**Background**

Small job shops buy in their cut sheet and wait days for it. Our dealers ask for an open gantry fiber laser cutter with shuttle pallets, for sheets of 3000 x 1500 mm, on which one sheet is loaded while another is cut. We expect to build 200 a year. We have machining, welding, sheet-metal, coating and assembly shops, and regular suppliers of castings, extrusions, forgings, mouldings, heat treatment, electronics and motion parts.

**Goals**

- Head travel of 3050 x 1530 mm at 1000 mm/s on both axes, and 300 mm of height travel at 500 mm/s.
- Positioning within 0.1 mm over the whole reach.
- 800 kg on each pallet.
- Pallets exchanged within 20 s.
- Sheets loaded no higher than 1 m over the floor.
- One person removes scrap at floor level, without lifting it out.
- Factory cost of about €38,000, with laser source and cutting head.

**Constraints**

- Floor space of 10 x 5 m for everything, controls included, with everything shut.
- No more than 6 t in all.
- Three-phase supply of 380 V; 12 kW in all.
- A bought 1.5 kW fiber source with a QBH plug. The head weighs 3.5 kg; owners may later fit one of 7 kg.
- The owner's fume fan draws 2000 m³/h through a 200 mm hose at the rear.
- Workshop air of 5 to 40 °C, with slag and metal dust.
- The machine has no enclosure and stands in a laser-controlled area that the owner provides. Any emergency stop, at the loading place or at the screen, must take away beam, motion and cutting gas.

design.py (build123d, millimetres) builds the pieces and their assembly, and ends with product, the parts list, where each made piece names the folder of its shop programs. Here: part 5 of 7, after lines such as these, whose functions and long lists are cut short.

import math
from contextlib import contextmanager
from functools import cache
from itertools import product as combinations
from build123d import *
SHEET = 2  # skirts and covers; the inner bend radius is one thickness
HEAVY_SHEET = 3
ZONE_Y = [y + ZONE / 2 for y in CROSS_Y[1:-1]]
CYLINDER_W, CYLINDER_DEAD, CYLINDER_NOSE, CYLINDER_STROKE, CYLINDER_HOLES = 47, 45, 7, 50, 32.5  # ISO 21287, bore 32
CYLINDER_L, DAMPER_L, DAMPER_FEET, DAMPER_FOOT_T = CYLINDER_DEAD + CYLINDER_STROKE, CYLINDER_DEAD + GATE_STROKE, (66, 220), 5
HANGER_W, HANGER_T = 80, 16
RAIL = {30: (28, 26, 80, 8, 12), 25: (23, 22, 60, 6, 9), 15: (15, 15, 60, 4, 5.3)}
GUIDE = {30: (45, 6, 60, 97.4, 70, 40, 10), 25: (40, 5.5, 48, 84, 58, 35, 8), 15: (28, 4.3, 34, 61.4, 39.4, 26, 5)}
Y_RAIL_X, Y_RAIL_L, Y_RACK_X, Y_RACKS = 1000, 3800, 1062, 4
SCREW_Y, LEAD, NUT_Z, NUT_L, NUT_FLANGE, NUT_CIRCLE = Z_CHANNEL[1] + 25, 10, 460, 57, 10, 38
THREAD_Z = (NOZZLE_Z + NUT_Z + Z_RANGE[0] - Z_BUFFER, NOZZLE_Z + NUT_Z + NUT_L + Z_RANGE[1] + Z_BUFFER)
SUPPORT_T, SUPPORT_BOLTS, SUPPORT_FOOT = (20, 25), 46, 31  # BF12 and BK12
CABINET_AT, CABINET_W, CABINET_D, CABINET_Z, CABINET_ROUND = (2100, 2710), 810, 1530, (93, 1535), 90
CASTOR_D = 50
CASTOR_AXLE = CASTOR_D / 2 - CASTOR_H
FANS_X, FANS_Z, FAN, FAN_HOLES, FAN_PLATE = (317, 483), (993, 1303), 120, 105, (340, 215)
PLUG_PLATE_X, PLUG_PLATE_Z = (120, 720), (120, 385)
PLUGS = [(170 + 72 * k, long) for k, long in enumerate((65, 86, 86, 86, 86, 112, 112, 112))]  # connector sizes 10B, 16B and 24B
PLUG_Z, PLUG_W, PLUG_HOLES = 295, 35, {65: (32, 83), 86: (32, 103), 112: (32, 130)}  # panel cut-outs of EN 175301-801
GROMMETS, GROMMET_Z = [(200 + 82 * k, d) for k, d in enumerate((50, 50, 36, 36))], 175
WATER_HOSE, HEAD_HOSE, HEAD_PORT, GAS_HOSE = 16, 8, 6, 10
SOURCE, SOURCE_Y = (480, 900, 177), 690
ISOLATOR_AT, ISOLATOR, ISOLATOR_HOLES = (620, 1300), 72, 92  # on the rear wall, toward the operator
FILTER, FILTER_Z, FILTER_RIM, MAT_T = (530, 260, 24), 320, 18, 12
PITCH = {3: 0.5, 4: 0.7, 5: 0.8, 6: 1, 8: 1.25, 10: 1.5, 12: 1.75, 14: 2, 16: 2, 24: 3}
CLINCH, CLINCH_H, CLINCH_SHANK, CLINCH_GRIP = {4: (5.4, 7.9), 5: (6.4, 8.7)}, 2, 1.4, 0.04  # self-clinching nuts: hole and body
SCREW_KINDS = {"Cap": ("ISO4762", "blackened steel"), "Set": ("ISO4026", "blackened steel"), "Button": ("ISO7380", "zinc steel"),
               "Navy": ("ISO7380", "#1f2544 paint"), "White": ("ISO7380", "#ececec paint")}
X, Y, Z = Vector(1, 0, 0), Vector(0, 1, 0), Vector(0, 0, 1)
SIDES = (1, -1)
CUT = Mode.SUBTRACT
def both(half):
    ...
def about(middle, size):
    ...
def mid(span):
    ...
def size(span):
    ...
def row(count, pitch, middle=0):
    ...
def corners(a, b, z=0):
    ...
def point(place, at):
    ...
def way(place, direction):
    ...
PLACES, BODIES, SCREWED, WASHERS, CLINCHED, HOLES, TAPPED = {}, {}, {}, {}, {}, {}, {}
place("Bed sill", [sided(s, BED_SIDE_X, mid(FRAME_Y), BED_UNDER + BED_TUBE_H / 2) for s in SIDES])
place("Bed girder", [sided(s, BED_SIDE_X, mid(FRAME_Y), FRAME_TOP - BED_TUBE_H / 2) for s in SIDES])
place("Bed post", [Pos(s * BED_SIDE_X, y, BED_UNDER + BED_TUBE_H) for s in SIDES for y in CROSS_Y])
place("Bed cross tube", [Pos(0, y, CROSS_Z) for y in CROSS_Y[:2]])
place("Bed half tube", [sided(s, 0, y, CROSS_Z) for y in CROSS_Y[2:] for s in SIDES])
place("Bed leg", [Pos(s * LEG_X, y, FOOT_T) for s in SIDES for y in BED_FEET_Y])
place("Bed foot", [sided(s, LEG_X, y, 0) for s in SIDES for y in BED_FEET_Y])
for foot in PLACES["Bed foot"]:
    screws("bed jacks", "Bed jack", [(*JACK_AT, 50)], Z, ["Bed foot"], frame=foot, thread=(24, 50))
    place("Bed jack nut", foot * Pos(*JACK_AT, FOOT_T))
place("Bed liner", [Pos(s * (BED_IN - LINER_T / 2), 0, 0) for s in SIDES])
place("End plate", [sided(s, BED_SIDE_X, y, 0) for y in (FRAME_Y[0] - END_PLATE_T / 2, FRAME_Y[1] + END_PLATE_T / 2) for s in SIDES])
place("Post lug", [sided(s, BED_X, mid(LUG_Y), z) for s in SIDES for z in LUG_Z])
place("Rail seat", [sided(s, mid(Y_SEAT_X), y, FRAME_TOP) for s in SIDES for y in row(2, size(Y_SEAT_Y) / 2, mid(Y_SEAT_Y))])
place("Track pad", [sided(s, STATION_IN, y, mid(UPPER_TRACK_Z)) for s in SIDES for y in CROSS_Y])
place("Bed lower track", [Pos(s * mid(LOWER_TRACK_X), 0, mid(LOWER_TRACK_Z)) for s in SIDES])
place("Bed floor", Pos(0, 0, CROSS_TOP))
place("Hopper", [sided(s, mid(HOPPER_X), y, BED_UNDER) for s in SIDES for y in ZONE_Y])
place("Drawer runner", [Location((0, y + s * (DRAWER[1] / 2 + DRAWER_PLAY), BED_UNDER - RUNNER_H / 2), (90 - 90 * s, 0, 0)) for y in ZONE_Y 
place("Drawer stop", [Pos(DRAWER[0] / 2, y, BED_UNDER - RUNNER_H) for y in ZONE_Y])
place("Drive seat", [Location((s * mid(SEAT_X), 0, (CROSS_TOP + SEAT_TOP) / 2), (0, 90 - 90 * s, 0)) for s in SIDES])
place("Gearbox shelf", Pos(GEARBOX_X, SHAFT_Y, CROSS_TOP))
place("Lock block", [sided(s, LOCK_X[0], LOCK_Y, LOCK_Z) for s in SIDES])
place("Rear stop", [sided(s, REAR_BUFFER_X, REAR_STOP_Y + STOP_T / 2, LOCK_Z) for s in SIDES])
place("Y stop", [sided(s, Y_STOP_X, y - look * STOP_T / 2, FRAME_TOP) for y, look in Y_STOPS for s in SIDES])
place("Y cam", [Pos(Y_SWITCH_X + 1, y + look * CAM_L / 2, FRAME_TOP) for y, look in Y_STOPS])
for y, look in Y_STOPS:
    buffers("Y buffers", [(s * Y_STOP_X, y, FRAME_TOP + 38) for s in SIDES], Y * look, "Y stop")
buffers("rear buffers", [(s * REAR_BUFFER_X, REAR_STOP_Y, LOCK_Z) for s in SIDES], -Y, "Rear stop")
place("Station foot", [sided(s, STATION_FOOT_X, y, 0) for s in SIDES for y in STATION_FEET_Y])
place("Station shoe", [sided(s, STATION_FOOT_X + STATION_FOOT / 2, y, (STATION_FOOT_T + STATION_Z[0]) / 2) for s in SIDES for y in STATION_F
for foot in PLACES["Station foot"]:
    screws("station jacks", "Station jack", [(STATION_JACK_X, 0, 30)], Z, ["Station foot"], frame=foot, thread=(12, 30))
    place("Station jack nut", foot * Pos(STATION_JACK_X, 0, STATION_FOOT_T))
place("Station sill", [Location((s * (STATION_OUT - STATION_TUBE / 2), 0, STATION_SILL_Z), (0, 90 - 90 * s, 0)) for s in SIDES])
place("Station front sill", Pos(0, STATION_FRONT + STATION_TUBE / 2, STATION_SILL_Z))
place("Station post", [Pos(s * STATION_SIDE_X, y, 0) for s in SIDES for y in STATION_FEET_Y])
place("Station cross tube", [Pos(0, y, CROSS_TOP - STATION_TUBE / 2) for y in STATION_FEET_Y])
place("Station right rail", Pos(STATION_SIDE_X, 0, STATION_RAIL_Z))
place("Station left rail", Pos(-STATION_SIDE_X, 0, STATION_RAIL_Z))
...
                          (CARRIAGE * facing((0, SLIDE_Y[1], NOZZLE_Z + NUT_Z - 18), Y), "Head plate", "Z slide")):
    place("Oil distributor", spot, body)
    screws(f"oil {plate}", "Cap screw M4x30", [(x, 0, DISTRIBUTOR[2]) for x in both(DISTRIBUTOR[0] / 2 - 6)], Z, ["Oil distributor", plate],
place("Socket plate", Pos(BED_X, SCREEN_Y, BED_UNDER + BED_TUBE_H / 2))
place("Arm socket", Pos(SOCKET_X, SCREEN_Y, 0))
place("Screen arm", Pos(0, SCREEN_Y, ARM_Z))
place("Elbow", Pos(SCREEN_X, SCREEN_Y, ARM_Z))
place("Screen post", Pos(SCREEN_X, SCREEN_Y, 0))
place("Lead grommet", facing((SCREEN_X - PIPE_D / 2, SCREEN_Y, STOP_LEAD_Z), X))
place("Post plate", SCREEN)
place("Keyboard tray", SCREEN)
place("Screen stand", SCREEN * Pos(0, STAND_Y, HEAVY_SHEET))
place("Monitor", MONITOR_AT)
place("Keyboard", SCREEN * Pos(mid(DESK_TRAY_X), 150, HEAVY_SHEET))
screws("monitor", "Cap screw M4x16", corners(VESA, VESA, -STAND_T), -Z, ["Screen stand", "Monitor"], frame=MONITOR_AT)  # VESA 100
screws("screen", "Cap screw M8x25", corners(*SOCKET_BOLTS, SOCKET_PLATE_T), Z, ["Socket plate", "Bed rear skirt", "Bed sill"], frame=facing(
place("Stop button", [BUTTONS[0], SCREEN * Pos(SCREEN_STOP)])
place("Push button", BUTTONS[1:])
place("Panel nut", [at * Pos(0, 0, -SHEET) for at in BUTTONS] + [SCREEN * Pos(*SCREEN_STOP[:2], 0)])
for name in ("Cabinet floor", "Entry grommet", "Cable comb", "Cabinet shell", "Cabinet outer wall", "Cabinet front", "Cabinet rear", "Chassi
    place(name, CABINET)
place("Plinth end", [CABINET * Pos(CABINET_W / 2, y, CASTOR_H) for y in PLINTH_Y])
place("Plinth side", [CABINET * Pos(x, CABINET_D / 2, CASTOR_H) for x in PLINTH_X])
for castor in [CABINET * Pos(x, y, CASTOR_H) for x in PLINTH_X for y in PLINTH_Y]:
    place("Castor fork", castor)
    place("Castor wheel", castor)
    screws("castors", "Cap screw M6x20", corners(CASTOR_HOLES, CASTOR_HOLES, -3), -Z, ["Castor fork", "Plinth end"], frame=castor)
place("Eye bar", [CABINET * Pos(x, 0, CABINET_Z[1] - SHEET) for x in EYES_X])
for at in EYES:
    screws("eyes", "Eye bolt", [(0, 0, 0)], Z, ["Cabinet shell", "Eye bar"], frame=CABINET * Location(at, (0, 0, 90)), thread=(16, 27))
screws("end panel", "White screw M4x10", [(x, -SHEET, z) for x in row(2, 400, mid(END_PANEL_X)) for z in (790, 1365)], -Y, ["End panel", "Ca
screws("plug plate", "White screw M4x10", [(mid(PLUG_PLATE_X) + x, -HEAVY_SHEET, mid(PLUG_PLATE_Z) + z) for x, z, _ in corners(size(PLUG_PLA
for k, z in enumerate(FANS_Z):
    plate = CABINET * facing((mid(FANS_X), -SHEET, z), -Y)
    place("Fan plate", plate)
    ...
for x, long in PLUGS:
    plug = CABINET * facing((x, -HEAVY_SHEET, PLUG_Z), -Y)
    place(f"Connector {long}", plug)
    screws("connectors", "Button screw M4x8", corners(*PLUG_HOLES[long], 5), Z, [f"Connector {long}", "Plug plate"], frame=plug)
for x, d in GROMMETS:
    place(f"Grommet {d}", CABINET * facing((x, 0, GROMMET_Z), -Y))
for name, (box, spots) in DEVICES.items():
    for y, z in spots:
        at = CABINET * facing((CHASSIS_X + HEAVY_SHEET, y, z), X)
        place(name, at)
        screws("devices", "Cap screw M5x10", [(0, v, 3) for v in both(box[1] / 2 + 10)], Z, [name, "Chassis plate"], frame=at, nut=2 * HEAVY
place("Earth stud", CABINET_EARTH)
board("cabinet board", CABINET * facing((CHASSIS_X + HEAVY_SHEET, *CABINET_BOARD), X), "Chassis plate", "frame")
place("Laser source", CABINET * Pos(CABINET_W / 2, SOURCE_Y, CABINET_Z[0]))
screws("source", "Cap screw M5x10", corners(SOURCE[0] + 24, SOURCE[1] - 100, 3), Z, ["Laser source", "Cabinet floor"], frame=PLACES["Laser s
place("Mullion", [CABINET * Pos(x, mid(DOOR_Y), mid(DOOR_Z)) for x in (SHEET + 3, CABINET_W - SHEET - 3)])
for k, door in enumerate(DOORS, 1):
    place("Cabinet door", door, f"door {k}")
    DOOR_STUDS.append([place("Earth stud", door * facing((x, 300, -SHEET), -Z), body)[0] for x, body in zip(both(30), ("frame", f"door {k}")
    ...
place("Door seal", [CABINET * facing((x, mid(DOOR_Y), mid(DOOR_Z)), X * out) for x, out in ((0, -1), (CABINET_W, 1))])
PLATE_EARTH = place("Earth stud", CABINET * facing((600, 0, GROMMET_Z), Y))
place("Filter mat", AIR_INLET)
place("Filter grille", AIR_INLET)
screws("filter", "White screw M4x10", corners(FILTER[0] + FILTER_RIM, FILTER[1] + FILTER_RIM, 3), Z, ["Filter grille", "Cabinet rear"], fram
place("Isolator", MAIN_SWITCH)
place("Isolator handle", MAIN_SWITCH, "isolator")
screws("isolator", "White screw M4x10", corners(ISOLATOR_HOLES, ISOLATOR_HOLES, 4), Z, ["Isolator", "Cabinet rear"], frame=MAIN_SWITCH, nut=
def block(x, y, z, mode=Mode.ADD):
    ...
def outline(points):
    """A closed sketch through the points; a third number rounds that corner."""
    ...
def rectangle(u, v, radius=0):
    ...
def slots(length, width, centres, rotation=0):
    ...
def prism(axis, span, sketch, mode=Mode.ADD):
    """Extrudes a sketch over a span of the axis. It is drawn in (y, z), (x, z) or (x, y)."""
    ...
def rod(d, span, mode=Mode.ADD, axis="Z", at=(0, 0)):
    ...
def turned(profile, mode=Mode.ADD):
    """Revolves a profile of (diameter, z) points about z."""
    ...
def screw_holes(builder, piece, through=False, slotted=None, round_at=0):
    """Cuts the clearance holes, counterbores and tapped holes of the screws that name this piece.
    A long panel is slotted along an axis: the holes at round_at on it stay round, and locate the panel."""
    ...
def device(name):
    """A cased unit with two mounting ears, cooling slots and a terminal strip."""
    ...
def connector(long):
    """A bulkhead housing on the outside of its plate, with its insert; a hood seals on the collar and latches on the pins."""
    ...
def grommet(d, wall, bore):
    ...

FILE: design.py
def make_fan():
    with BuildPart() as p:
        prism("Z", (-38, 0), rectangle(both(FAN / 2), both(FAN / 2), 5))
        rod(FAN - 4, (-38, 0), CUT)
        for d in (104, 86, 68):  # guard rings
            rod(d, (-3, 0))
            rod(d - 8, (-3, 0), CUT)
        rod(50, (-36, 0))
        with Locations((0, 0, -1.5)):
            Box(FAN - 2, 5, 3)
            Box(5, FAN - 2, 3)
        with Locations((0, 0, -20)):
            with PolarLocations(37, 7):
                Box(34, 40, 1.5, rotation=(35, 0, 0))
        screw_holes(p, "Fan")
    return p.part


def make_filter_mat():
    with BuildPart() as p:
        block(both(FILTER[0] / 2), both(FILTER[1] / 2), (0, MAT_T))
    return p.part


def make_filter_grille():
    with BuildPart() as p:
        w, h, deep = FILTER
        prism("Z", (0, 3), rectangle(both(w / 2 + FILTER_RIM), both(h / 2 + FILTER_RIM), 5))
        prism("Z", (3, deep), rectangle(both(w / 2 + 3), both(h / 2 + 3), 3))
        block(both(w / 2), both(h / 2), (0, deep), CUT)
        with Locations(*[(0, y, (MAT_T + deep) / 2) for y in row(19, 13)]):
            Box(w, 3, deep - MAT_T)
        screw_holes(p, "Filter grille")
    return p.part


def make_plug_plate():
    with BuildPart() as p:
        prism("Y", (-HEAVY_SHEET, 0), rectangle(PLUG_PLATE_X, PLUG_PLATE_Z, 4))
        for x, long in PLUGS:
            prism("Y", (-HEAVY_SHEET, 0), rectangle(about(x, PLUG_W), about(PLUG_Z, long), 8), CUT)
        for x, d in GROMMETS:
            rod(d, (-HEAVY_SHEET, 0), CUT, "Y", (x, GROMMET_Z))
        screw_holes(p, "Plug plate")
    return p.part


def make_connector_65():
    with BuildPart() as p:
        connector(65)
        screw_holes(p, "Connector 65")
    return p.part


def make_connector_86():
    with BuildPart() as p:
        connector(86)
        screw_holes(p, "Connector 86")
    return p.part


def make_connector_112():
    with BuildPart() as p:
        connector(112)
        screw_holes(p, "Connector 112")
    return p.part


def make_grommet_50():
    with BuildPart() as p:
        grommet(50, HEAVY_SHEET, WATER_HOSE)
    return p.part


def make_grommet_36():
    with BuildPart() as p:
        grommet(36, HEAVY_SHEET, HEAD_HOSE)
    return p.part


def make_eye_bar():
    with BuildPart() as p:
        block(both(20), (SHEET, CABINET_D - SHEET), (-25, 0))
        screw_holes(p, "Eye bar")
    return p.part


def make_castor_fork():
    with BuildPart() as p:
        prism("Z", (-3, 0), rectangle(both(35), both(35), 5))
        rod(46, (-14, -3))
        prism("X", both(22), outline([(-20, -12), (20, -12), (20, -20), (-6, -54, 6), (-24, -54, 6), (-24, -24)]))
        block(both(18.5), both(40), (-60, -17), CUT)
        rod(8, both(22), axis="X", at=(-14, CASTOR_AXLE))
        screw_holes(p, "Castor fork")
    return p.part


def make_castor_wheel():
    with BuildPart() as p:
        rod(CASTOR_D, both(18), axis="X", at=(-14, CASTOR_AXLE))
        rod(8.1, both(18), CUT, "X", (-14, CASTOR_AXLE))
    return p.part


def make_servo_drive():
    with BuildPart() as p:
        device("Servo drive")
        screw_holes(p, "Servo drive")
    return p.part


def make_z_drive():
    with BuildPart() as p:
        device("Z drive")
        screw_holes(p, "Z drive")
    return p.part


def make_inverter():
    with BuildPart() as p:
        device("Inverter")
        screw_holes(p, "Inverter")
    return p.part


def make_controller():
    with BuildPart() as p:
        device("Controller")
        screw_holes(p, "Controller")
    return p.part


def make_power_supply():
    with BuildPart() as p:
        device("Power supply")
        screw_holes(p, "Power supply")
    return p.part


def make_safety_relay():
    with BuildPart() as p:
        device("Safety relay")
        screw_holes(p, "Safety relay")
    return p.part


def make_contactor():
    with BuildPart() as p:
        device("Contactor")
        screw_holes(p, "Contactor")
    return p.part


def make_main_breaker():
    with BuildPart() as p:
        device("Main breaker")
        screw_holes(p, "Main breaker")
    return p.part


def make_isolator():
    with BuildPart() as p:
        prism("Z", (-70, 0), rectangle(both(ISOLATOR / 2), both(ISOLATOR / 2), 4))
        prism("Z", (0, 4), rectangle(both(ISOLATOR_HOLES / 2 + 7), both(ISOLATOR_HOLES / 2 + 7), 5))
        rod(10.1, (-20, 4), CUT)
        rod(16.1, (-20, -14), CUT)
        screw_holes(p, "Isolator")
    return p.part


def make_isolator_handle():
    with BuildPart() as p:
        turned([(0, -19.95), (16, -19.95), (16, -14.05), (10, -14.05), (10, 4.1), (64, 4.1), (64, 12), (0, 12)])
        prism("Z", (12, 34), slots(62, 14, [(0, 0)], 90))
    return p.part


def make_branch_breakers():
    with BuildPart() as p:
        device("Branch breakers")
        screw_holes(p, "Branch breakers")
    return p.part


def make_outlet_breakers():
    with BuildPart() as p:
        device("Outlet breakers")
        screw_holes(p, "Outlet breakers")
    return p.part


def make_laser_source():
    with BuildPart() as p:
        w, deep, h = SOURCE
        prism("Z", (0, h), rectangle(both(w / 2), both(deep / 2), 6))
        block(both(w / 2 + 24), both(deep / 2 - 20), (0, 3))
        screw_holes(p, "Laser source")
    return p.part


# ---------------------------------------------------------------- catalogue units
PILLOW_BLOCK_H = 42.9  # shaft height
PILLOW_BLOCK_L = 165  # length of the foot
PILLOW_BLOCK_A = 48  # width of the foot
PILLOW_BLOCK_E = 121  # bolt spacing
PILLOW_BLOCK_HOLE = 17  # bolt slot width
PILLOW_BLOCK_SLOT = 21  # bolt slot length
PILLOW_BLOCK_G = 17  # foot thickness at the bolts
PILLOW_BLOCK_TOP = 84  # height in all
PILLOW_BLOCK_BODY = 31  # width of the housing round the bearing
PILLOW_BLOCK_BORE = 30  # shaft diameter
PILLOW_BLOCK_SEAT = 62  # ball seat of the insert
PILLOW_BLOCK_B = 38.1  # inner ring's length
PILLOW_BLOCK_SHORT = 15.9  # inner ring from the middle to its short end
PILLOW_BLOCK_BO = 19  # insert's outer ring width
PILLOW_BLOCK_RIM = 39.7  # inner ring's outside
PILLOW_BLOCK_GRUB = 6  # two grub screws, 120 degrees apart
PILLOW_BLOCK_KEY = 3  # hexagon key for them
PILLOW_BLOCK_END = 5  # grub screws from the long end

def make_pillow_block_housing():
    hub = PILLOW_BLOCK_TOP - PILLOW_BLOCK_H
    with BuildPart() as housing:
        with BuildSketch():
            RectangleRounded(PILLOW_BLOCK_L, PILLOW_BLOCK_A, 0.3 * PILLOW_BLOCK_A)
        extrude(amount=PILLOW_BLOCK_G)
        fillet(housing.edges().group_by(Axis.Z)[-1], 2)
        with BuildSketch(Plane.XZ):
            with Locations((0, PILLOW_BLOCK_H)):
                Circle(hub)
            Polygon((-1.12 * hub, 0.5 * PILLOW_BLOCK_G), (1.12 * hub, 0.5 * PILLOW_BLOCK_G), (hub, PILLOW_BLOCK_H), (-hub, PILLOW_BLOCK_H), align=None)
        extrude(amount=PILLOW_BLOCK_BODY / 2, both=True)
        split(bisect_by=Plane.XY)  # nothing hangs below the foot
        with Locations(Pos(0, 0, PILLOW_BLOCK_H) * Rot(0, 40, 0)):  # the grease nipple
            Cylinder(3.5, hub + 3, align=(Align.CENTER, Align.CENTER, Align.MIN))
            Cylinder(2.2, hub + 7, align=(Align.CENTER, Align.CENTER, Align.MIN))
        with Locations((0, 0, PILLOW_BLOCK_H)):
            Sphere(PILLOW_BLOCK_SEAT / 2 + 0.2, mode=Mode.SUBTRACT)  # the insert swivels in this seat
        with Locations((0, PILLOW_BLOCK_BODY / 2, PILLOW_BLOCK_H)):
            Box(PILLOW_BLOCK_BO + 0.6, PILLOW_BLOCK_BODY, PILLOW_BLOCK_SEAT + 0.4, mode=Mode.SUBTRACT)  # the insert goes in here, turned on edge
        Box(1.7 * hub, PILLOW_BLOCK_A - 14, 0.6 * PILLOW_BLOCK_G, mode=Mode.SUBTRACT)  # hollow below
        with BuildSketch():
            with Locations((-PILLOW_BLOCK_E / 2, 0), (PILLOW_BLOCK_E / 2, 0)):
                SlotOverall(PILLOW_BLOCK_SLOT, PILLOW_BLOCK_HOLE)
        extrude(amount=PILLOW_BLOCK_G, mode=Mode.SUBTRACT)
    return housing.part


def make_pillow_block_outer_ring():
    with BuildPart() as ring:
        Sphere(PILLOW_BLOCK_SEAT / 2)
        Cylinder(PILLOW_BLOCK_SEAT, PILLOW_BLOCK_BO, mode=Mode.INTERSECT)
        Cylinder(PILLOW_BLOCK_RIM / 2 + 0.05, PILLOW_BLOCK_BO, mode=Mode.SUBTRACT)
        with Locations((0, 0, -PILLOW_BLOCK_BO / 2), (0, 0, PILLOW_BLOCK_BO / 2)):
            Cylinder(0.2 * PILLOW_BLOCK_RIM + 0.3 * PILLOW_BLOCK_SEAT, 2.4, mode=Mode.SUBTRACT)  # the seals lie a little deep
    return Location((0, 0, PILLOW_BLOCK_H), (90, 0, 0)) * ring.part


def make_pillow_block_inner_ring():
    with BuildPart() as ring:
        Cylinder(PILLOW_BLOCK_RIM / 2, PILLOW_BLOCK_B, align=(Align.CENTER, Align.CENTER, Align.MIN))
        chamfer(ring.edges().filter_by(GeomType.CIRCLE), 0.6)
        Cylinder(PILLOW_BLOCK_BORE / 2, 3 * PILLOW_BLOCK_B, mode=Mode.SUBTRACT)
        for turn in (80, -160):
            side = Pos(0, 0, PILLOW_BLOCK_B - PILLOW_BLOCK_END) * Rot(0, 0, turn) * Pos(PILLOW_BLOCK_RIM / 2, 0, 0) * Rot(0, 90, 0)
            with Locations(side):
                Cylinder(PILLOW_BLOCK_GRUB / 2, 1.6, mode=Mode.SUBTRACT)  # a grub screw, just under the surface
            with BuildSketch(Plane(side)):
                RegularPolygon(PILLOW_BLOCK_KEY / math.sqrt(3), 6)
            extrude(amount=-3, mode=Mode.SUBTRACT)
    return Location((0, PILLOW_BLOCK_SHORT, PILLOW_BLOCK_H), (90, 0, 0)) * ring.part


EYE_BOLT_D = 16  # thread, major diameter
EYE_BOLT_PITCH = 2  # thread pitch
EYE_BOLT_L = 27  # thread length below the collar
EYE_BOLT_COLLAR = 35  # collar diameter
EYE_BOLT_E = 12  # collar height
EYE_BOLT_OUTER = 63  # ring, outer diameter
EYE_BOLT_INNER = 35  # ring, inner diameter
EYE_BOLT_H = 62  # from the seat to the ring's top


def make_eye_bolt_bolt():
    wire = (EYE_BOLT_OUTER - EYE_BOLT_INNER) / 2
    middle = EYE_BOLT_H - EYE_BOLT_OUTER / 2
    with BuildPart() as bolt:
        Cylinder(EYE_BOLT_D / 2, EYE_BOLT_L, align=(Align.CENTER, Align.CENTER, Align.MAX))
        chamfer(bolt.faces().sort_by(Axis.Z)[0].edges(), EYE_BOLT_PITCH * 0.6)
        # the collar rises as a cone into the ring
        Cylinder(EYE_BOLT_COLLAR / 2, 0.45 * EYE_BOLT_E, align=(Align.CENTER, Align.CENTER, Align.MIN))
        with Locations((0, 0, 0.45 * EYE_BOLT_E)):
            Cone(0.49 * EYE_BOLT_COLLAR, 0.28 * wire, 0.55 * EYE_BOLT_E, align=(Align.CENTER, Align.CENTER, Align.MIN))
        with Locations(Location((0, 0, middle), (90, 0, 0))):
            Torus(EYE_BOLT_OUTER / 2 - wire / 2, wire / 2)
    return bolt.part


# ---------------------------------------------------------------- bill of materials
STEEL, PANEL, SHAFT_STEEL, TURNING_STEEL = "mild steel S235", "steel DC01", "steel C45", "free-cutting steel 11SMnPb30"
ALUMINIUM, PROFILE, LIGHT_PANEL = "aluminium 6061-T6", "aluminium 6063-T6", "aluminium 5052-H32"
NAVY, WHITE, ZINC, BRIGHT = SCREW_KINDS["Navy"][1], SCREW_KINDS["White"][1], "zinc steel", "bright steel"
FRAME_GREY, DECK_GREY, PALLET_GREY, TRACK_GREY = "#202020 paint", "#3a3a3a paint", "#505050 paint", "#2c2c2e paint"
CHAIN_BLACK, BELLOWS_GREY = "#2b2b2b plastic", "#484848 plastic"
HEAD_UNIT = "fiber laser cutting head 3 kW with focus motor, QBH, 100/150 optics, capacitive sensor, 24 V"
PILLOW_UNIT = "pillow block UCP206, shaft 30, 42.9 high, bolts 121 apart"
ISOLATOR_UNIT = "flush-mounted main switch 3-pole 63 A, 380 V, IP65, with padlockable handle"
DRAWER_CASTOR_UNIT = "weld-on fixed castor, 70 high, cast-iron wheel 50 x 25, 100 kg"
LOCK_UNIT = "compact air cylinder ISO 21287, 32 x 50, inside thread M8, 6 bar, with two reed switches 24 V"
DAMPER_UNIT = "compact air cylinder ISO 21287, 32 x 200, inside thread M8, 6 bar, with feet, scraper and seals for 120 C"
CHAIN_UNIT = "roller chain 12B-1, simplex, 519 pitches with its two tow links, whose pins are extended on both sides, closed by connecting links and a cranked link"
RACK_UNIT = "helical rack and pinion set, module 2, hardened and ground: racks 24 x 24 x 1000, pinion of 30 teeth"


def thread(d, start, end, male=False, pitch=None, at=(0, 0)):
    return {"male": male, "d": d, "pitch": pitch or PITCH[d], "from": [*at, start], "to": [*at, end]}


def block_threads(rail):
    height, *_, holes, deep = GUIDE[rail]
    return [thread(RAIL[rail][3], height, height - deep, at=c[:2]) for c in corners(holes, holes)]


def made(material, finish, *threads):
    return {"material": material, "finish": finish, "threads": list(threads)}


def bought(name, material, finish, grams, *threads, **words):
    return {"bought": name, "material": material, "finish": finish, "grams": grams, "threads": list(threads), **words}


PIECES = {
    "Bed sill": made(STEEL, FRAME_GREY),
    "Bed girder": made(STEEL, FRAME_GREY),
    "Bed post": made(STEEL, FRAME_GREY),
    "Bed cross tube": made(STEEL, FRAME_GREY),
    "Bed half tube": made(STEEL, FRAME_GREY),
    "Hose grommet": bought("rubber grommet for a 24 hole in a 6 wall, bore 17", "rubber EPDM", "black rubber", 4),
    "Bed leg": made(STEEL, FRAME_GREY),
    "Bed foot": made(STEEL, FRAME_GREY),
    "Bed jack": bought("ISO4017 M24x50", "steel", "blackened steel", 250),
    "Bed jack nut": bought("ISO4035 M24", "steel", "blackened steel", 62),
    "Bed liner": made(STEEL, FRAME_GREY),
    "End plate": made(STEEL, FRAME_GREY),
    "Post lug": made(STEEL, FRAME_GREY),
    "Rail seat": made(STEEL, BRIGHT),
    "Track pad": made(STEEL, FRAME_GREY),
    "Bed lower track": made(STEEL, TRACK_GREY),
    "Bed upper track": made(STEEL, TRACK_GREY),
    "Bed floor": made(STEEL, FRAME_GREY),
    "Hopper": made(STEEL, FRAME_GREY),
    "Drawer runner": made(STEEL, FRAME_GREY),
    "Drawer stop": made(STEEL, FRAME_GREY),
    "Scrap drawer": made(PANEL, FRAME_GREY),
    "Drawer handle": made(STEEL, FRAME_GREY),
    "Drawer castor": bought(DRAWER_CASTOR_UNIT, STEEL, FRAME_GREY, 210),
    "Drawer wheel": bought(DRAWER_CASTOR_UNIT, "cast iron", "grey steel", 340),
    "Drive seat": made(STEEL, FRAME_GREY),
    "Gearbox shelf": made(STEEL, FRAME_GREY),
    "Lock block": made(STEEL, FRAME_GREY),
    "Rear stop": made(STEEL, FRAME_GREY),
    "Y stop": made(STEEL, FRAME_GREY),
    "Y cam": made(STEEL, FRAME_GREY),
    "Duct floor": made(STEEL, FRAME_GREY),
    "Duct top": made(STEEL, FRAME_GREY),
    "Duct end": made(STEEL, FRAME_GREY),
    "Zone wall": made(STEEL, FRAME_GREY),
    "Duct roof": made(STEEL, "blackened steel"),
    "Duct cap": made(STEEL, FRAME_GREY),
    "Exhaust spigot": made(STEEL, FRAME_GREY),
    "Damper gate": made(STEEL, ZINC),
    "Damper cylinder": bought(DAMPER_UNIT, "aluminium", "aluminium", 900),
    "Damper rod": bought(DAMPER_UNIT, "stainless steel", "stainless steel", 230, thread(8, DAMPER_L + CYLINDER_NOSE, DAMPER_L - 8)),
    "Cylinder body": bought(LOCK_UNIT, "aluminium", "aluminium", 370),
    "Cylinder rod": bought(LOCK_UNIT, "stainless steel", "stainless steel", 70, thread(8, CYLINDER_L + CYLINDER_NOSE, CYLINDER_L - 8)),
    "Valve island": bought("valve manifold with six 5/2 solenoid valves and a soft-start dump valve, 24 V 2 W, push-in ports 6", "aluminium", "aluminium", 1500),
    "Sensor box": bought("sensor distribution box, eight M8 sockets, 24 V", "PBT-GF30", "black plastic", 120),
    "Temperature sensor": bought("temperature sensor Pt1000 in a screw-on case, true to 0.5 C", "aluminium", "aluminium", 6),
    "Gas inlet": bought("three-way connection block for oxygen, nitrogen and air, G1/4 to hose 10, 3 MPa, cleaned for oxygen", "brass", "nickel", 1000),
    "Oil pump": bought("automatic oil pump, 2 litres, 24 V 30 W, with level switch", "PC", "grey plastic", 2400),
    "Oil distributor": bought("metering oil distributor, six outlets for line 4", "aluminium", "aluminium", 90),
    "Lock pin": made(SHAFT_STEEL, BRIGHT, thread(8, -3, -12, male=True)),
    "Switch plate": made(STEEL, ZINC),
    "Bed left skirt": made(PANEL, NAVY),
    "Bed front skirt": made(PANEL, NAVY),
    "Bed rear skirt": made(PANEL, NAVY),
    "Bed band": made(PANEL, WHITE),
    "Front chain tray": made(PANEL, NAVY),
    "Middle chain tray": made(PANEL, NAVY),
    "Rear chain tray": made(PANEL, NAVY),
    "Rear cover": made(PANEL, NAVY),
    "Rear cheek": made(PANEL, NAVY),
    "Riser cover": made(PANEL, NAVY),
    "Riser lid": made(PANEL, NAVY),
    "Floor duct": bought("walk-over floor trunking, galvanised steel, 290 x 36, 5 kN, with its bends and end flange", "steel", ZINC, 17500),
    "Left post": made(PANEL, WHITE),
    "Left post wall": made(PANEL, FRAME_GREY),
    "Left post cap": made(PANEL, WHITE),
    "Desk front": made(PANEL, WHITE),
    "Desk outer wall": made(PANEL, WHITE),
    "Desk inner wall": made(PANEL, WHITE),
    "Desk cheek": made(PANEL, WHITE),
    "Push button": bought("plastic push button for a 22 hole, 1 NO, 24 V 5 A", "PA6", "black plastic", 35, thread(22, 0, -18, male=True, pitch=1)),
    "Stop button": bought("compact emergency stop button for a 22 hole, 2 NC, 24 V 5 A", "PA6", "#8c1512 plastic", 55, thread(22, 0, -18, male=True, pitch=1)),
    "Panel nut": bought("flat brass nut M22 x 1, 26 across", "brass", "nickel", 6, thread(22, 0, -4, pitch=1)),
    "Station foot": made(STEEL, FRAME_GREY),
    "Station shoe": made(STEEL, FRAME_GREY),
    "Station jack": bought("ISO4017 M12x30", "steel", "blackened steel", 40),
    "Station jack nut": bought("ISO4035 M12", "steel", "blackened steel", 9),
    "Station sill": made(STEEL, FRAME_GREY),
    "Station front sill": made(STEEL, FRAME_GREY),
    "Station post": made(STEEL, FRAME_GREY),
    "Station cross tube": made(STEEL, FRAME_GREY),
    "Station right rail": made(STEEL, FRAME_GREY),
    "Station left rail": made(STEEL, FRAME_GREY),
    "Station head tube": made(STEEL, FRAME_GREY),
    "Station lower track": made(STEEL, TRACK_GREY),
    "Station upper track": made(STEEL, TRACK_GREY),
    "Front stop": made(STEEL, FRAME_GREY),
    "Tie bar": made(STEEL, FRAME_GREY),
    "Tie pad": made(STEEL, FRAME_GREY),
    "Station front skirt": made(PANEL, NAVY),
    "Station front band": made(PANEL, WHITE),
    "Station deck": made(PANEL, DECK_GREY),
    "Station right front skirt": made(PANEL, NAVY),
    "Station left front skirt": made(PANEL, NAVY),
    "Station right rear skirt": made(PANEL, NAVY),
    "Station left rear skirt": made(PANEL, NAVY),
    "Station side band": made(PANEL, WHITE),
    "Cable hood": made(PANEL, NAVY),
    "Hood rib": made(STEEL, FRAME_GREY),
    "Thumb screw": bought("knurled thumb screw DIN 653, M5 x 10", "steel", ZINC, 11, thread(5, 0, -10, male=True)),
    "Ball cup": bought("ball transfer unit, 25.4 ball, oval two-hole flange, 50 kg", "steel", "chrome", 70),
    "Transfer ball": bought("ball transfer unit, 25.4 ball, oval two-hole flange, 50 kg", "bearing steel", "chrome", 67),
    "Buffer": bought("polyurethane buffer 40 x 30 with stud M8 x 10", "TPU", "black rubber", 60, thread(8, 0, -10, male=True)),
    "X buffer": bought("polyurethane buffer 30 x 30 with stud M8 x 10", "TPU", "black rubber", 40, thread(8, 0, -10, male=True)),
    "Lower side tube": made(STEEL, PALLET_GREY),
    "Upper side tube": made(STEEL, PALLET_GREY),
    "Lower end tube": made(STEEL, PALLET_GREY),
    "Upper end tube": made(STEEL, PALLET_GREY),
    "Lower cross tube": made(STEEL, FRAME_GREY),
    "Upper cross tube": made(STEEL, FRAME_GREY),
    "Slat bearer": made(STEEL, PALLET_GREY),
    "Slat": made(STEEL, "blackened steel"),
    "Sheet stop": made(STEEL, PALLET_GREY),
    "Lower hanger": made(STEEL, PALLET_GREY),
    "Upper hanger": made(STEEL, PALLET_GREY),
    "Lower tow arm": made(STEEL, PALLET_GREY),
    "Upper tow arm": made(STEEL, PALLET_GREY),
    "Lower tow block": made(STEEL, "blackened steel"),
    "Upper tow block": made(STEEL, "blackened steel"),
    "Tow spacer": made(STEEL, "blackened steel"),
    "Tow keeper": made(STEEL, "blackened steel"),
    "Pallet wheel": made(SHAFT_STEEL, "blackened steel"),
    "Wheel bearing outer": bought("double-row ball bearing 3204-2RS, 20 x 47 x 20.6", "bearing steel", BRIGHT, 110),
    "Wheel bearing inner": bought("double-row ball bearing 3204-2RS, 20 x 47 x 20.6", "bearing steel", BRIGHT, 55),
    "Wheel circlip": bought("internal circlip DIN 472, 47 x 1.75", "spring steel", "blackened steel", 7, flexible=True),
    "Wheel spacer": made(TURNING_STEEL, "blackened steel"),
    "Wheel axle": bought("low-head shoulder screw 20 x 30, thread M16 x 16 with locking patch, class 12.9", "steel", "blackened steel", 150, thread(16, 0, -HANGER_T, male=True)),
    "Cross shaft": made(SHAFT_STEEL, BRIGHT),
    "Shaft key": bought("parallel key DIN 6885 A, 8 x 7 x 36", "steel C45", BRIGHT, 15),
    "Drive key": bought("parallel key DIN 6885 A, 8 x 7 x 100", "steel C45", BRIGHT, 43),
    "Gearmotor": bought("worm gear motor 1.5 kW 380 V with brake, 15:1, hollow shaft 30", "aluminium", "#2a2e36 paint", 27000),
    "Gearmotor hub": bought("worm gear motor 1.5 kW 380 V with brake, 15:1, hollow shaft 30", "steel", BRIGHT, 2500),
    "Drive sprocket": bought("sprocket 12B-1, 15 teeth, bore 30, keyway 8", "steel C45", "steel", 1030),
    "Idler sprocket": bought("idler sprocket 12B-1, 15 teeth, on a ball bearing, bore 16", "steel C45", "steel", 430),
    "Idler ring": bought("idler sprocket 12B-1, 15 teeth, on a ball bearing, bore 16", "bearing steel", BRIGHT, 70),
    "Idler sleeve": made(TURNING_STEEL, "blackened steel"),
    "Tension plate": made(STEEL, "blackened steel"),
    "Wide washer": bought("ISO7093 M8", "steel", "blackened steel", 6),
    "Pillow washer": bought("ISO7089 M14", "steel", "blackened steel", 9),
    "Tension lug": made(STEEL, FRAME_GREY),
    "Chain guide": made(STEEL, FRAME_GREY),
    "Guide lug": made(STEEL, FRAME_GREY),
    "Tow link": bought(CHAIN_UNIT, "steel", "blackened steel", 13),
    "Roller chain": bought(CHAIN_UNIT, "steel", "blackened steel", 12000),
    "Rack": bought(RACK_UNIT, "steel C45", "ground steel", 4100),
    "Pinion": bought(RACK_UNIT, "case-hardening steel 16MnCr5", "ground steel", 830),
    "End washer": bought("large washer ISO 7094, 9 x 28 x 3", "steel", "blackened steel", 13),
    "Reducer housing": bought("planetary reducer 5:1, frame 90, with clamp hub for a 130 servo", "steel", "#30507a paint", 3300),
    "Reducer output": bought("planetary reducer 5:1, frame 90, with clamp hub for a 130 servo", "steel", BRIGHT, 1100),
    "Reducer sun": bought("planetary reducer 5:1, frame 90, with clamp hub for a 130 servo", "steel", BRIGHT, 400),
    "Y motor": bought("AC servo motor 130 frame, 1.5 kW, 7.2 N m, 2000 rpm, 380 V 5 A, 23-bit encoder", "aluminium", "black paint", 5600),
    "Y rotor": bought("AC servo motor 130 frame, 1.5 kW, 7.2 N m, 2000 rpm, 380 V 5 A, 23-bit encoder", "steel", BRIGHT, 2400),
    "X motor": bought("AC servo motor 130 frame, 1 kW, 4.8 N m, 2000 rpm, 380 V 3.5 A, 23-bit encoder", "aluminium", "black paint", 4500),
    "X rotor": bought("AC servo motor 130 frame, 1 kW, 4.8 N m, 2000 rpm, 380 V 3.5 A, 23-bit encoder", "steel", BRIGHT, 1800),
    "Motor plate": made(ALUMINIUM, "aluminium"),
    "Adjusting block": made(STEEL, "blackened steel"),
    "Y rail": bought("profile rail and carriage 30, standard, 3800 long, 38.7 kN", "bearing steel", "ground steel", 16450),
    "Y block": bought("profile rail and carriage 30, standard, 3800 long, 38.7 kN", "bearing steel", "ground steel", 880, *block_threads(30)),
    "X rail": bought("profile rail and carriage 25, standard, 1840 long, 26.5 kN", "bearing steel", "ground steel", 5710),
    "X block": bought("profile rail and carriage 25, standard, 1840 long, 26.5 kN", "bearing steel", "ground steel", 510, *block_threads(25)),
    "Z rail": bought("profile rail and carriage 15, standard, 520 long, 11.4 kN", "bearing steel", "ground steel", 750),
    "Z block": bought("profile rail and carriage 15, standard, 520 long, 11.4 kN", "bearing steel", "ground steel", 180, *block_threads(15)),
    "Washer": bought("ISO7089 M8", "steel", "blackened steel", 2),
    "Seat base": made(ALUMINIUM, "aluminium"),
    "Seat rib": made(ALUMINIUM, "aluminium"),
    "Seat crown": made(ALUMINIUM, "aluminium"),
    "Dowel pin": bought("ISO2338 8x30", "steel", "ground steel", 12),
    "Y striker": made(STEEL, "blackened steel"),
    "Beam": made(PROFILE, FRAME_GREY),
    "Beam cap": made(ALUMINIUM, FRAME_GREY),
    "X stop": made(STEEL, "blackened steel"),
    "X cam": made(STEEL, "blackened steel"),
    "Proximity switch": bought("inductive proximity switch 18 x 18, 24 V PNP, 8 mm range", "PBT-GF30", "#d9701e plastic", 45),
    "Limit switch": bought("inductive proximity switch 18 x 18, top sensing, 24 V PNP, 8 mm range", "PBT-GF30", "#d9701e plastic", 45),
    "Gantry apron": made(PANEL, WHITE),
    "Right cover wall": made(PANEL, WHITE),
    "Right cover top": made(PANEL, WHITE),
    "Right cover panel": made(PANEL, NAVY),
    "Left cover wall": made(PANEL, WHITE),
    "Left cover top": made(PANEL, WHITE),
    "Left cover panel": made(PANEL, NAVY),
    "Right standoff": made(ALUMINIUM, "aluminium"),
    "Left standoff": made(ALUMINIUM, "aluminium"),
    "X chain tray": made(PANEL, DECK_GREY),
    "Tray bracket": made(PANEL, DECK_GREY),
    "Tray rib": made(PANEL, DECK_GREY),
    "Y chain hood": made(PANEL, WHITE),
    "X chain hood": made(LIGHT_PANEL, NAVY),
    "Y cable chain": bought("enclosed cable chain 60 x 126, R190, with steel end links", "PA6", CHAIN_BLACK, 5000),
    "X cable chain": bought("enclosed cable chain 60 x 140, R130, with steel end links", "PA6", CHAIN_BLACK, 2500),
    "Z cable chain": bought("enclosed cable chain 60 x 76, R170, with steel end links", "PA6", CHAIN_BLACK, 1000),
    "Front bellows": bought("way cover bellows 230 x 83, coated fabric, 3850 open, with end frames", "fabric", BELLOWS_GREY, 2500),
    "Rear bellows": bought("way cover bellows 230 x 83, coated fabric, 3800 open, with end frames", "fabric", BELLOWS_GREY, 2600),
    "Right bellows": bought("way cover bellows 330 x 250, coated fabric, 1900 open, with end frames, right", "fabric", BELLOWS_GREY, 1800),
    "Left bellows": bought("way cover bellows 330 x 250, coated fabric, 1900 open, with end frames, left", "fabric", BELLOWS_GREY, 1800),
    "Saddle": made(ALUMINIUM, "aluminium"),
    "Carriage plate": made(ALUMINIUM, "aluminium"),
    "Carriage gusset": made(ALUMINIUM, "aluminium"),
    "X striker": made(ALUMINIUM, "aluminium"),
    "Z base": made(ALUMINIUM, "aluminium"),
    "Z motor plate": made(ALUMINIUM, "aluminium"),
    "Nut housing": made(ALUMINIUM, "aluminium"),
    "Head plate": made(ALUMINIUM, "aluminium"),
    "Z flag": made(PANEL, ZINC),
    "Z chain block": made(ALUMINIUM, "aluminium"),
    "Fixed support": bought("ball screw support BK12 with paired angular-contact bearings", "steel", "blackened steel", 330),
    "Fixed bearing": bought("ball screw support BK12 with paired angular-contact bearings", "bearing steel", BRIGHT, 50),
    "Floating support": bought("ball screw support BF12 with ball bearing", "steel", "blackened steel", 260),
    "Floating bearing": bought("ball screw support BF12 with ball bearing", "bearing steel", BRIGHT, 30),
    "Bearing nut": bought("precision lock nut M12 x 1", "steel", "blackened steel", 18, thread(12, 0, 10, pitch=1)),
    "Z buffer": bought("polyurethane stop ring 28 x 19 x 10", "TPU", "black rubber", 4),
    "Ball screw": bought("ball screw and nut 16 x 10, thread 397 long, 10.8 kN", "bearing steel", BRIGHT, 645, thread(16, 0, -size(THREAD_Z), male=True, pitch=LEAD), thread(12, SUPPORT_T[1], 36, male=True, pitch=1)),
    "Ball nut": bought("ball screw and nut 16 x 10, thread 397 long, 10.8 kN", "bearing steel", "grey steel", 240, thread(16, 0, NUT_L, pitch=LEAD)),
    "Coupling": bought("disc coupling 32 x 44 with clamp hubs, bores 10 and 14", "aluminium", "aluminium", 85),
    "Z motor": bought("AC servo motor 60 frame, 400 W, 1.27 N m, 3000 rpm, 380 V 1.4 A, 23-bit encoder, 24 V brake", "aluminium", "black paint", 1250),
    "Z rotor": bought("AC servo motor 60 frame, 400 W, 1.27 N m, 3000 rpm, 380 V 1.4 A, 23-bit encoder, 24 V brake", "steel", BRIGHT, 450),
    "Valve deck": made(LIGHT_PANEL, NAVY),
    "Gas valve": bought("cutting gas manifold: proportional valve to 1 MPa for oxygen, two 24 V solenoid valves to 2.5 MPa, check valves", "aluminium", "aluminium", 1100),
    "Interface board": made("FR4", "green plastic"),
    "Board spacer": bought("nylon spacer 6 x 3.2 x 10", "PA6", "white plastic", 0.3),
    "Housing roof": made(LIGHT_PANEL, NAVY),
    "Housing right side": made(LIGHT_PANEL, NAVY),
    "Housing left side": made(LIGHT_PANEL, NAVY),
    "Housing lug": made(ALUMINIUM, NAVY),
    "Housing door": made(LIGHT_PANEL, NAVY),
    "Valve cap": made(LIGHT_PANEL, NAVY),
    "Valve cap side": made(LIGHT_PANEL, NAVY),
    "Motor cap": made(LIGHT_PANEL, NAVY),
    "Motor cap side": made(LIGHT_PANEL, NAVY),
    "Z chain bracket": made(LIGHT_PANEL, NAVY),
    "Head body": bought(HEAD_UNIT, "aluminium", "black paint", 2500),
    "Focus lens": bought(HEAD_UNIT, "glass", "clear", 60),
    "Collimator": bought(HEAD_UNIT, "glass", "clear", 12),
    "Window drawer": bought(HEAD_UNIT, "aluminium", "aluminium", 90),
    "Sensor body": bought(HEAD_UNIT, "stainless steel", "stainless steel", 600),
    "Lock ring": bought(HEAD_UNIT, "stainless steel", "stainless steel", 40),
    "Ceramic ring": bought(HEAD_UNIT, "ceramic", "white plastic", 20),
    "Nozzle": bought(HEAD_UNIT, "copper", "copper", 30),
    "Fiber plug": bought("QBH output connector of the delivery fiber with its clamp ring, water cooled", "stainless steel", "stainless steel", 250),
    "Socket plate": made(STEEL, WHITE),
    "Arm socket": made(STEEL, WHITE),
    "Screen arm": made(STEEL, DECK_GREY),
    "Elbow": bought("socket-weld pipe elbow 90 degrees, for pipe 60 x 4", STEEL, DECK_GREY, 1500),
    "Screen post": made(STEEL, DECK_GREY),
    "Lead grommet": bought("rubber grommet for an 8 hole and a 5 lead", "rubber EPDM", "black rubber", 1),
    "Post plate": made(STEEL, DECK_GREY),
    "Keyboard tray": made(PANEL, DECK_GREY),
    "Screen stand": made(STEEL, DECK_GREY),
    "Monitor": bought("industrial monitor 21.5 inch, 24 V 25 W, VESA 100", "ABS", "#0c2a30 plastic", 3500),
    "Keyboard": bought("industrial keyboard, USB", "ABS", "black plastic", 500),
    "Plinth end": made(STEEL, FRAME_GREY),
    "Plinth side": made(STEEL, FRAME_GREY),
    "Cabinet floor": made(PANEL, WHITE),
    "Entry grommet": bought("cable entry seal with split lips, for a 280 x 140 opening in 3 mm sheet", "rubber EPDM", "black rubber", 290),
    "Cable comb": made(PANEL, WHITE),
    "Earth stud": bought("weld-on earth stud M6 on a 28 disc, with ring terminal and nut", STEEL, ZINC, 20),
    "Clinch nut M4": bought("self-clinching nut M4, knurled, for a 5.4 hole", "steel", ZINC, 0.7, thread(4, CLINCH_SHANK, -CLINCH_H)),
    "Clinch nut M5": bought("self-clinching nut M5, knurled, for a 6.4 hole", "steel", ZINC, 0.8, thread(5, CLINCH_SHANK, -CLINCH_H)),
    "Cabinet shell": made(PANEL, WHITE),
    "Cabinet outer wall": made(PANEL, WHITE),
    "Cabinet front": made(PANEL, WHITE),
    "Cabinet rear": made(PANEL, WHITE),
    "Chassis plate": made(PANEL, WHITE),
    "Mullion": made(STEEL, WHITE),
    "Cabinet door": made(PANEL, WHITE),
    "Door seal": bought("self-adhesive door seal, EPDM, as a frame 1350 x 1185", "rubber EPDM", "white plastic", 200),
    "Hinge pin": bought("weld-on hinge 12 x 80", STEEL, WHITE, 45),
    "Hinge barrel": bought("weld-on hinge 12 x 80", STEEL, WHITE, 25),
    "Latch body": bought("cabinet latch with key-locked bar handle and cam, for a 22 hole", "zinc", "chrome", 90, thread(22, 0, -8, male=True, pitch=1)),
    "Latch handle": bought("cabinet latch with key-locked bar handle and cam, for a 22 hole", "zinc", "chrome", 110),
    "Latch cam": bought("cabinet latch with key-locked bar handle and cam, for a 22 hole", "steel", ZINC, 20),
    "End panel": made(PANEL, WHITE),
    "Fan plate": made(PANEL, WHITE),
    "Fan": bought("axial fan 120 x 38, 24 V 6 W, with finger guard", "PBT-GF30", "black plastic", 260),
    "Filter mat": bought("filter mat G3, 530 x 260 x 12", "felt", "white plastic", 40),
    "Filter grille": bought("louvred filter grille for a mat 530 x 260", "ABS", "white plastic", 650),
    "Plug plate": made(PANEL, WHITE),
    "Connector 65": bought("heavy-duty panel socket in a bulkhead housing, size 10B", "PC V0", "#d8d8d8 plastic", 150, inside="black plastic"),
    "Connector 86": bought("heavy-duty panel socket in a bulkhead housing, size 16B", "PC V0", "#d8d8d8 plastic", 190, inside="black plastic"),
    "Connector 112": bought("heavy-duty panel socket in a bulkhead housing, size 24B", "PC V0", "#d8d8d8 plastic", 240, inside="black plastic"),
    "Grommet 50": bought("rubber grommet for a 50 hole and a 16 hose", "rubber EPDM", "black rubber", 18),
    "Grommet 36": bought("rubber grommet for a 36 hole and an 8 hose", "rubber EPDM", "black rubber", 10),
    "Eye bar": made(STEEL, WHITE),
    "Castor fork": bought("machine swivel castor with brake, top plate 70 x 70, 50 x 36 nylon, 150 kg", "steel", "black paint", 260),
    "Castor wheel": bought("machine swivel castor with brake, top plate 70 x 70, 50 x 36 nylon, 150 kg", "PA6", "black plastic", 80),
    "Servo drive": bought("AC servo drive 380 V, 5.4 A rated, 16 A peak, with safe torque off and brake output", "PC-ABS V0", "dark grey plastic", 2000),
    "Z drive": bought("AC servo drive 380 V, 400 W, 1.6 A rated, 5.4 A peak, with safe torque off and brake output", "PC-ABS V0", "dark grey plastic", 1300),
    "Inverter": bought("frequency inverter 380 V 2.2 kW with safe torque off and brake relay", "PC-ABS V0", "dark grey plastic", 1800),
    "Controller": bought("laser cutting controller: industrial computer with motion card and height controller, 24 V 60 W", "aluminium", "aluminium", 3000),
    "Power supply": bought("enclosed power supply 380 V to 24 V, 15 A", "aluminium", "aluminium", 1200),
    "Safety relay": bought("two-channel safety relay 24 V, four instant safety contacts and four delayed by 0.5 s, with feedback loop", "PC-ABS V0", "yellow plastic", 450),
    "Contactor": bought("contactor 3-pole 50 A with mirror contact, coil 24 V", "PC-ABS V0", "grey plastic", 900),
    "Main breaker": bought("circuit breaker 3-pole 40 A", "PC-ABS V0", "grey plastic", 700),
    "Isolator": bought(ISOLATOR_UNIT, "PC-ABS V0", "yellow plastic", 380),
    "Isolator handle": bought(ISOLATOR_UNIT, "PA6", "#8c1512 plastic", 50),
    "Branch breakers": bought("four 3-pole circuit breakers on a rail: 20 A, 16 A, 10 A and 4 A", "PC-ABS V0", "grey plastic", 1500),
    "Outlet breakers": bought("two 3-pole circuit breakers on a rail, 10 A each", "PC-ABS V0", "grey plastic", 750),
    "Laser source": bought("fiber laser source 1.5 kW, 380 V 5 kW input, water cooled, two-channel interlock", "steel", "dark grey paint", 45000),
    "Pillow block housing": bought(PILLOW_UNIT, "cast iron", "green paint", 990),
    "Pillow block outer ring": bought(PILLOW_UNIT, "bearing steel 100Cr6 with rubber seals", BRIGHT, 170),
    "Pillow block inner ring": bought(PILLOW_UNIT, "bearing steel 100Cr6", BRIGHT, 140),
    "Eye bolt": bought("eye bolt DIN580 M16, 700 kg, steel C15E, zinc-plated", "forged steel C15E", ZINC, 273, thread(EYE_BOLT_D, 0, -EYE_BOLT_L, male=True)),
}
SHAPES = {}

def copies(piece, shape):
    SHAPES[piece] = shape
    return [spot * shape for spot in PLACES[piece]]


def entry(piece):
    """A piece's line in the product, with its folder, or with the tapped holes that it is bought with."""
    if piece not in PIECES:
        standard, finish = SCREW_KINDS[piece.split()[0]]
        return {"bought": f"{standard} {piece.split()[-1]}", "finish": finish}
    line = dict(PIECES[piece])
    if "bought" in line:
        line["threads"] = line["threads"] + [{"male": False, "d": d, "pitch": PITCH[d], "from": list(at), "to": list(at + inward * deep)} for at, inward, d, deep, _ in TAPPED.get(piece, [])]
    else:
        line["folder"] = piece.lower().replace(" ", "_")
    return {word: value for word, value in line.items() if value != []}


# ---------------------------------------------------------------- assembly: the order, and what is joined to what
ORDER, JOINS, OPEN_GROUPS = [], [], []
SERVOS = (("right", "Y", 1), ("left", "Y", 2), ("cross", "X", 1))


def each(*pieces):
    return [f"{piece}-{k}" for piece in pieces for k in range(1, len(PLACES[piece]) + 1)]


def spot_of(copy):
    piece, k = copy.rsplit("-", 1)
    return PLACES[piece][int(k) - 1]


@cache
def bounds(piece):
    return SHAPES[piece].bounding_box()


@cache
def room(copy):
    box = bounds(copy.rsplit("-", 1)[0])
    points = [point(spot_of(copy), corner) for corner in combinations(*zip(box.min, box.max))]
    return [(min(values), max(values)) for values in zip(*points)]


def meet(a, b):
    return all(min(u[1], v[1]) - max(u[0], v[0]) > -0.2 for u, v in zip(room(a), room(b)))


def outward(copy):
    return X * math.copysign(1, mid(room(copy)[0]))


def inward(copy):
    return -outward(copy)


def own(direction):
    return lambda copy: way(spot_of(copy), direction)


def digits(vector):
    return [round(v, 4) + 0 for v in vector]


def put(what, out=Z, travel=2500, join=None, to=(), then=()):
    """Adds a piece's copies, or the copies listed, from the side out, and joins them to the pieces that they meet; then gives further moves outward."""
    names, paths = each(what) if isinstance(what, str) else what, {}
    for copy in names:
        path = tuple(tuple(digits((side(copy) if callable(side) else side) * far)) for side, far in ((out, travel), *then))
        paths.setdefault(path, []).append(copy)
        JOINS.extend([copy, other, join] for other in each(*to) if meet(copy, other))
    steps = OPEN_GROUPS[-1] if OPEN_GROUPS else ORDER
    steps.extend({"put": some, "path": [list(move) for move in path]} for path, some in paths.items())


def weld(what, out, *to, travel=2500):
    put(what, out, travel, "weld", to)


def screw_in(*joints, then=()):
    for joint in joints:
        names = [copy for copy, _ in SCREWED[joint]]
        put(names, own(Z), 2 - min(bounds(copy.rsplit("-", 1)[0]).min.Z for copy in names), then=then)


def clinch(piece, *joints):
    put([nut for joint in joints for nut in CLINCHED[joint]], own(-Z), 100, "press", [piece])


@contextmanager
def group(name, *moves):
    """What is built aside and then brought in; the moves lead from its place outward."""
    OPEN_GROUPS.append([])
    yield
    steps = OPEN_GROUPS.pop()
    (OPEN_GROUPS[-1] if OPEN_GROUPS else ORDER).extend([{"group": name, "steps": steps}, {"put": [f"@{name}"], "path": [digits(move) for move in moves]}])


def unit(k, *pieces):
    return [f"{piece}-{k}" for piece in pieces]


def ball_units(body):
    for cup, ball in zip(each("Ball cup"), each("Transfer ball")):
        if cup in BODIES[body]:
            put([cup, ball], Z, 100)


def build_bed():
    cross = ("Bed cross tube", "Bed half tube")
    put("Bed foot")
    for piece, *to in (("Bed leg", "Bed foot"), ("Bed sill", "Bed leg"), ("Bed cross tube", "Bed sill"), ("Bed half tube", "Bed sill")):
        weld(piece, Z, *to)
    for section in each("Duct floor"):
        weld([section], Z, *cross)
    for piece, *to in (("Duct top", "Duct floor"), ("Duct end", "Duct floor", "Duct top"), ("Exhaust spigot", "Duct end"), ("Bed post", "Bed sill", *cross), ("Bed girder", "Bed post"),
                       ("Hopper", *cross), ("Bed liner", *cross, "Bed girder", "Bed post"), ("End plate", "Bed sill", "Bed girder"), ("Post lug", "End plate"),
                       ("Y stop", "Bed girder"), ("Y cam", "Bed girder"), ("Zone wall", "Bed half tube", "Duct top"), ("Duct cap", "Bed cross tube", "Duct top"), ("Bed lower track", *cross),
                       ("Bed floor", *cross), ("Drive seat", *cross), ("Gearbox shelf", *cross), ("Lock block", "Drive seat"), ("Rear stop", "Drive seat"), ("Tension lug", "Bed liner")):
        weld(piece, Z, *to)
    for k in (0, 1):
        weld(each("Rail seat")[k::2], Z, "Bed girder")
        weld(each("Guide lug")[k::2], Z, "Bed liner")
        weld(each("Chain guide")[k::2], Z, "Guide lug")
    weld("Track pad", Z, "Bed liner")
    weld(each("Tie pad")[2:], Z, *cross)
    weld(each("Earth stud")[1:3], own(Z), *cross, travel=500)
    weld("Drawer runner", -X, "Bed sill")
    weld("Drawer stop", X, "Drawer runner")
    put("Hose grommet", own(-Z), 20, "snap", ["Bed half tube"], then=[(-Z, 400)])
    past_leg = [(own(Y), 30), (own(X), 500)]
    put("Bed jack nut", Z, 5, then=past_leg)
    screw_in("bed jacks", then=past_leg)
    put("Bed upper track")
    put("Y rail")
    put(each("Rack")[:2 * Y_RACKS], Z, 300)
    screw_in("bed tracks", "Y rails", "Y racks", "Y buffers", "rear buffers")
    for k in range(1, len(ZONE_Y) + 1):
        with group(f"damper set {k}", Z * 1000):
            put(unit(k, "Damper cylinder", "Damper rod"))
            put(unit(k, "Damper gate"), -Y, 100)
            screw_in(f"gate {k}")
        with group(f"scrap cart {k}", X * -2500):
            put(unit(k, "Scrap drawer"))
            weld(unit(k, "Drawer handle"), -X, "Scrap drawer")
            for n in range(4 * k - 3, 4 * k + 1):
                put(unit(n, "Drawer castor", "Drawer wheel"), -Z, 100, "weld", ["Scrap drawer"])
    put(each("Valve island", "Sensor box", "Oil pump", "Gas inlet"), Y, 500)
    screw_in("damper cylinders", "valve island", "sensor box", "oil pump", "gas inlet")
    put("Duct roof", Z, 500, "rests", ["Duct cap"])


def build_pallet(level, wheels, move):
    body = f"{level.lower()} pallet"
    with group(f"{body} frame", move):
        put(f"{level} end tube")
        weld(f"{level} side tube", Z, f"{level} end tube")
        for piece in ("cross tube", "hanger", "tow arm"):
            weld(f"{level} {piece}", -Z, f"{level} side tube")
        weld([copy for copy in each("Slat bearer") if copy in BODIES[body]], Z, f"{level} end tube", f"{level} cross tube")
        if level == "Lower":
            weld("Sheet stop", Z, "Lower end tube", "Lower side tube")
        for k in wheels:
            out = X * WHEELS[k - 1][2]
            put(unit(k, "Wheel spacer"), out, 150)
            with group(f"wheel set {k}", out * 150):
                put(unit(k, "Pallet wheel"))
                put(unit(k, "Wheel bearing outer", "Wheel bearing inner"), out, 50)
                put(unit(k, "Wheel circlip"), out, 30)
            JOINS.append([*unit(k, "Wheel bearing outer", "Pallet wheel"), "press"])
        put(f"{level} tow block", outward, 100)
        for piece in ("Tow spacer", "Tow keeper"):
            put([copy for copy in each(piece) if copy in BODIES[body]], outward, 100)
        put(WASHERS[f"{level} tow blocks"], outward, 100)
        screw_in(f"{level} axles", f"{level} tow blocks")


def build_shuttle():
    put(each("Gearmotor", "Gearmotor hub"))
    screw_in("gearmotor")
    with group("shaft", X * 2500):
        put("Cross shaft")
        put("Drive key", Z, 20)
    for k, s in enumerate(SIDES, 1):
        put(unit(k, "Pillow block housing", "Pillow block outer ring", "Pillow block inner ring"), X * s, 110)
        put(unit(k, "Shaft key"))
        put(unit(k, "Drive sprocket"), X * s, 45)
        with group(f"pallet lock {k}", X * -s * 90, Z * 600):
            put(unit(k, "Cylinder body", "Cylinder rod"))
            put(unit(k, "Lock pin"), X * s, 20)
    put("Pillow washer")
    put("Switch plate")
    put(each("Proximity switch")[1:])
    screw_in("pillow blocks", "sprockets", "lock cylinders", "switch plates", "pallet switches")
    build_pallet("Upper", range(9, 17), Y * -5500)


def build_station():
    rails = ("Station right rail", "Station left rail")
    with group("station", Y * -800):
        put("Station foot")
        for piece, *to in (("Station shoe", "Station foot"), ("Station sill", "Station shoe"), ("Station front sill", "Station sill"), ("Station post", "Station sill"),
                           ("Station cross tube", "Station post"), ("Station lower track", "Station cross tube"), *[(rail, "Station post") for rail in rails],
                           ("Station head tube", *rails), ("Front stop", *rails), ("Station upper track", *rails)):
            weld(piece, Z, *to)
        weld(each("Tie pad")[:2], Z, "Station cross tube")
        weld(["Earth stud-1"], Y, "Station cross tube")
        weld("Hood rib", Y, "Station sill")
        put("Station jack nut", inward, 100)
        screw_in("station jacks", "front buffers")
        build_pallet("Lower", range(1, 9), Z * 1000)
    put("Tie bar", Z, 30, then=[(Y, 640), (Z, 1000)])
    for k, s in enumerate(SIDES, 1):
        with group(f"chain idler {k}", X * -s * 9, Y * -345, X * s * 600):
            for pieces in (["Tension plate"], ["Idler sleeve"], ["Idler ring", "Idler sprocket"]):
                put(unit(k, *pieces), X * -s, 100)
            screw_in(f"idler {k}")
    screw_in("ties")
    put("Wide washer", inward, 20, then=[(Y, 400), (inward, 300)])
    screw_in("tension plates", "chain tension", then=[(Y, 400), (inward, 300)])  # drawn up only once the chains are on
    ORDER.extend({"put": [chain, *[link for link in each("Tow link") if meet(chain, link)]], "in_place": "threaded"} for chain in each("Roller chain"))
    put("Slat", Z, 500, "rests", ["Slat bearer"])
    ball_units("upper pallet")
    screw_in("pallet balls")


def rack_drive(k, name, axis, number):
    with group(f"{name} drive", way(DRIVES[name], Y) * 5, Z * 70, Y * -20, Z * 800):
        put(unit(k, "Reducer housing", "Reducer output", "Reducer sun"))
        put(unit(k, "Motor plate"), -Z, 100)
        screw_in(f"{name} reducer")
        put(unit(k, "Pinion"), -Z, 70, "press", ["Reducer output"])
        put(unit(k, "End washer"), -Z, 30)
        screw_in(f"{name} pinion")
    put(unit(k, "Adjusting block"), Z, 20, then=[(way(DRIVES[name], Y), 40)])
    put(WASHERS[f"{name} plate"], Z, 300)
    screw_in(f"{name} plate", f"{name} adjuster", f"{name} mesh")
    put(unit(number, f"{axis} motor", f"{axis} rotor"))
    JOINS.append([f"Reducer sun-{k}", f"{axis} rotor-{number}", "clamp"])
    screw_in(f"{name} motor")
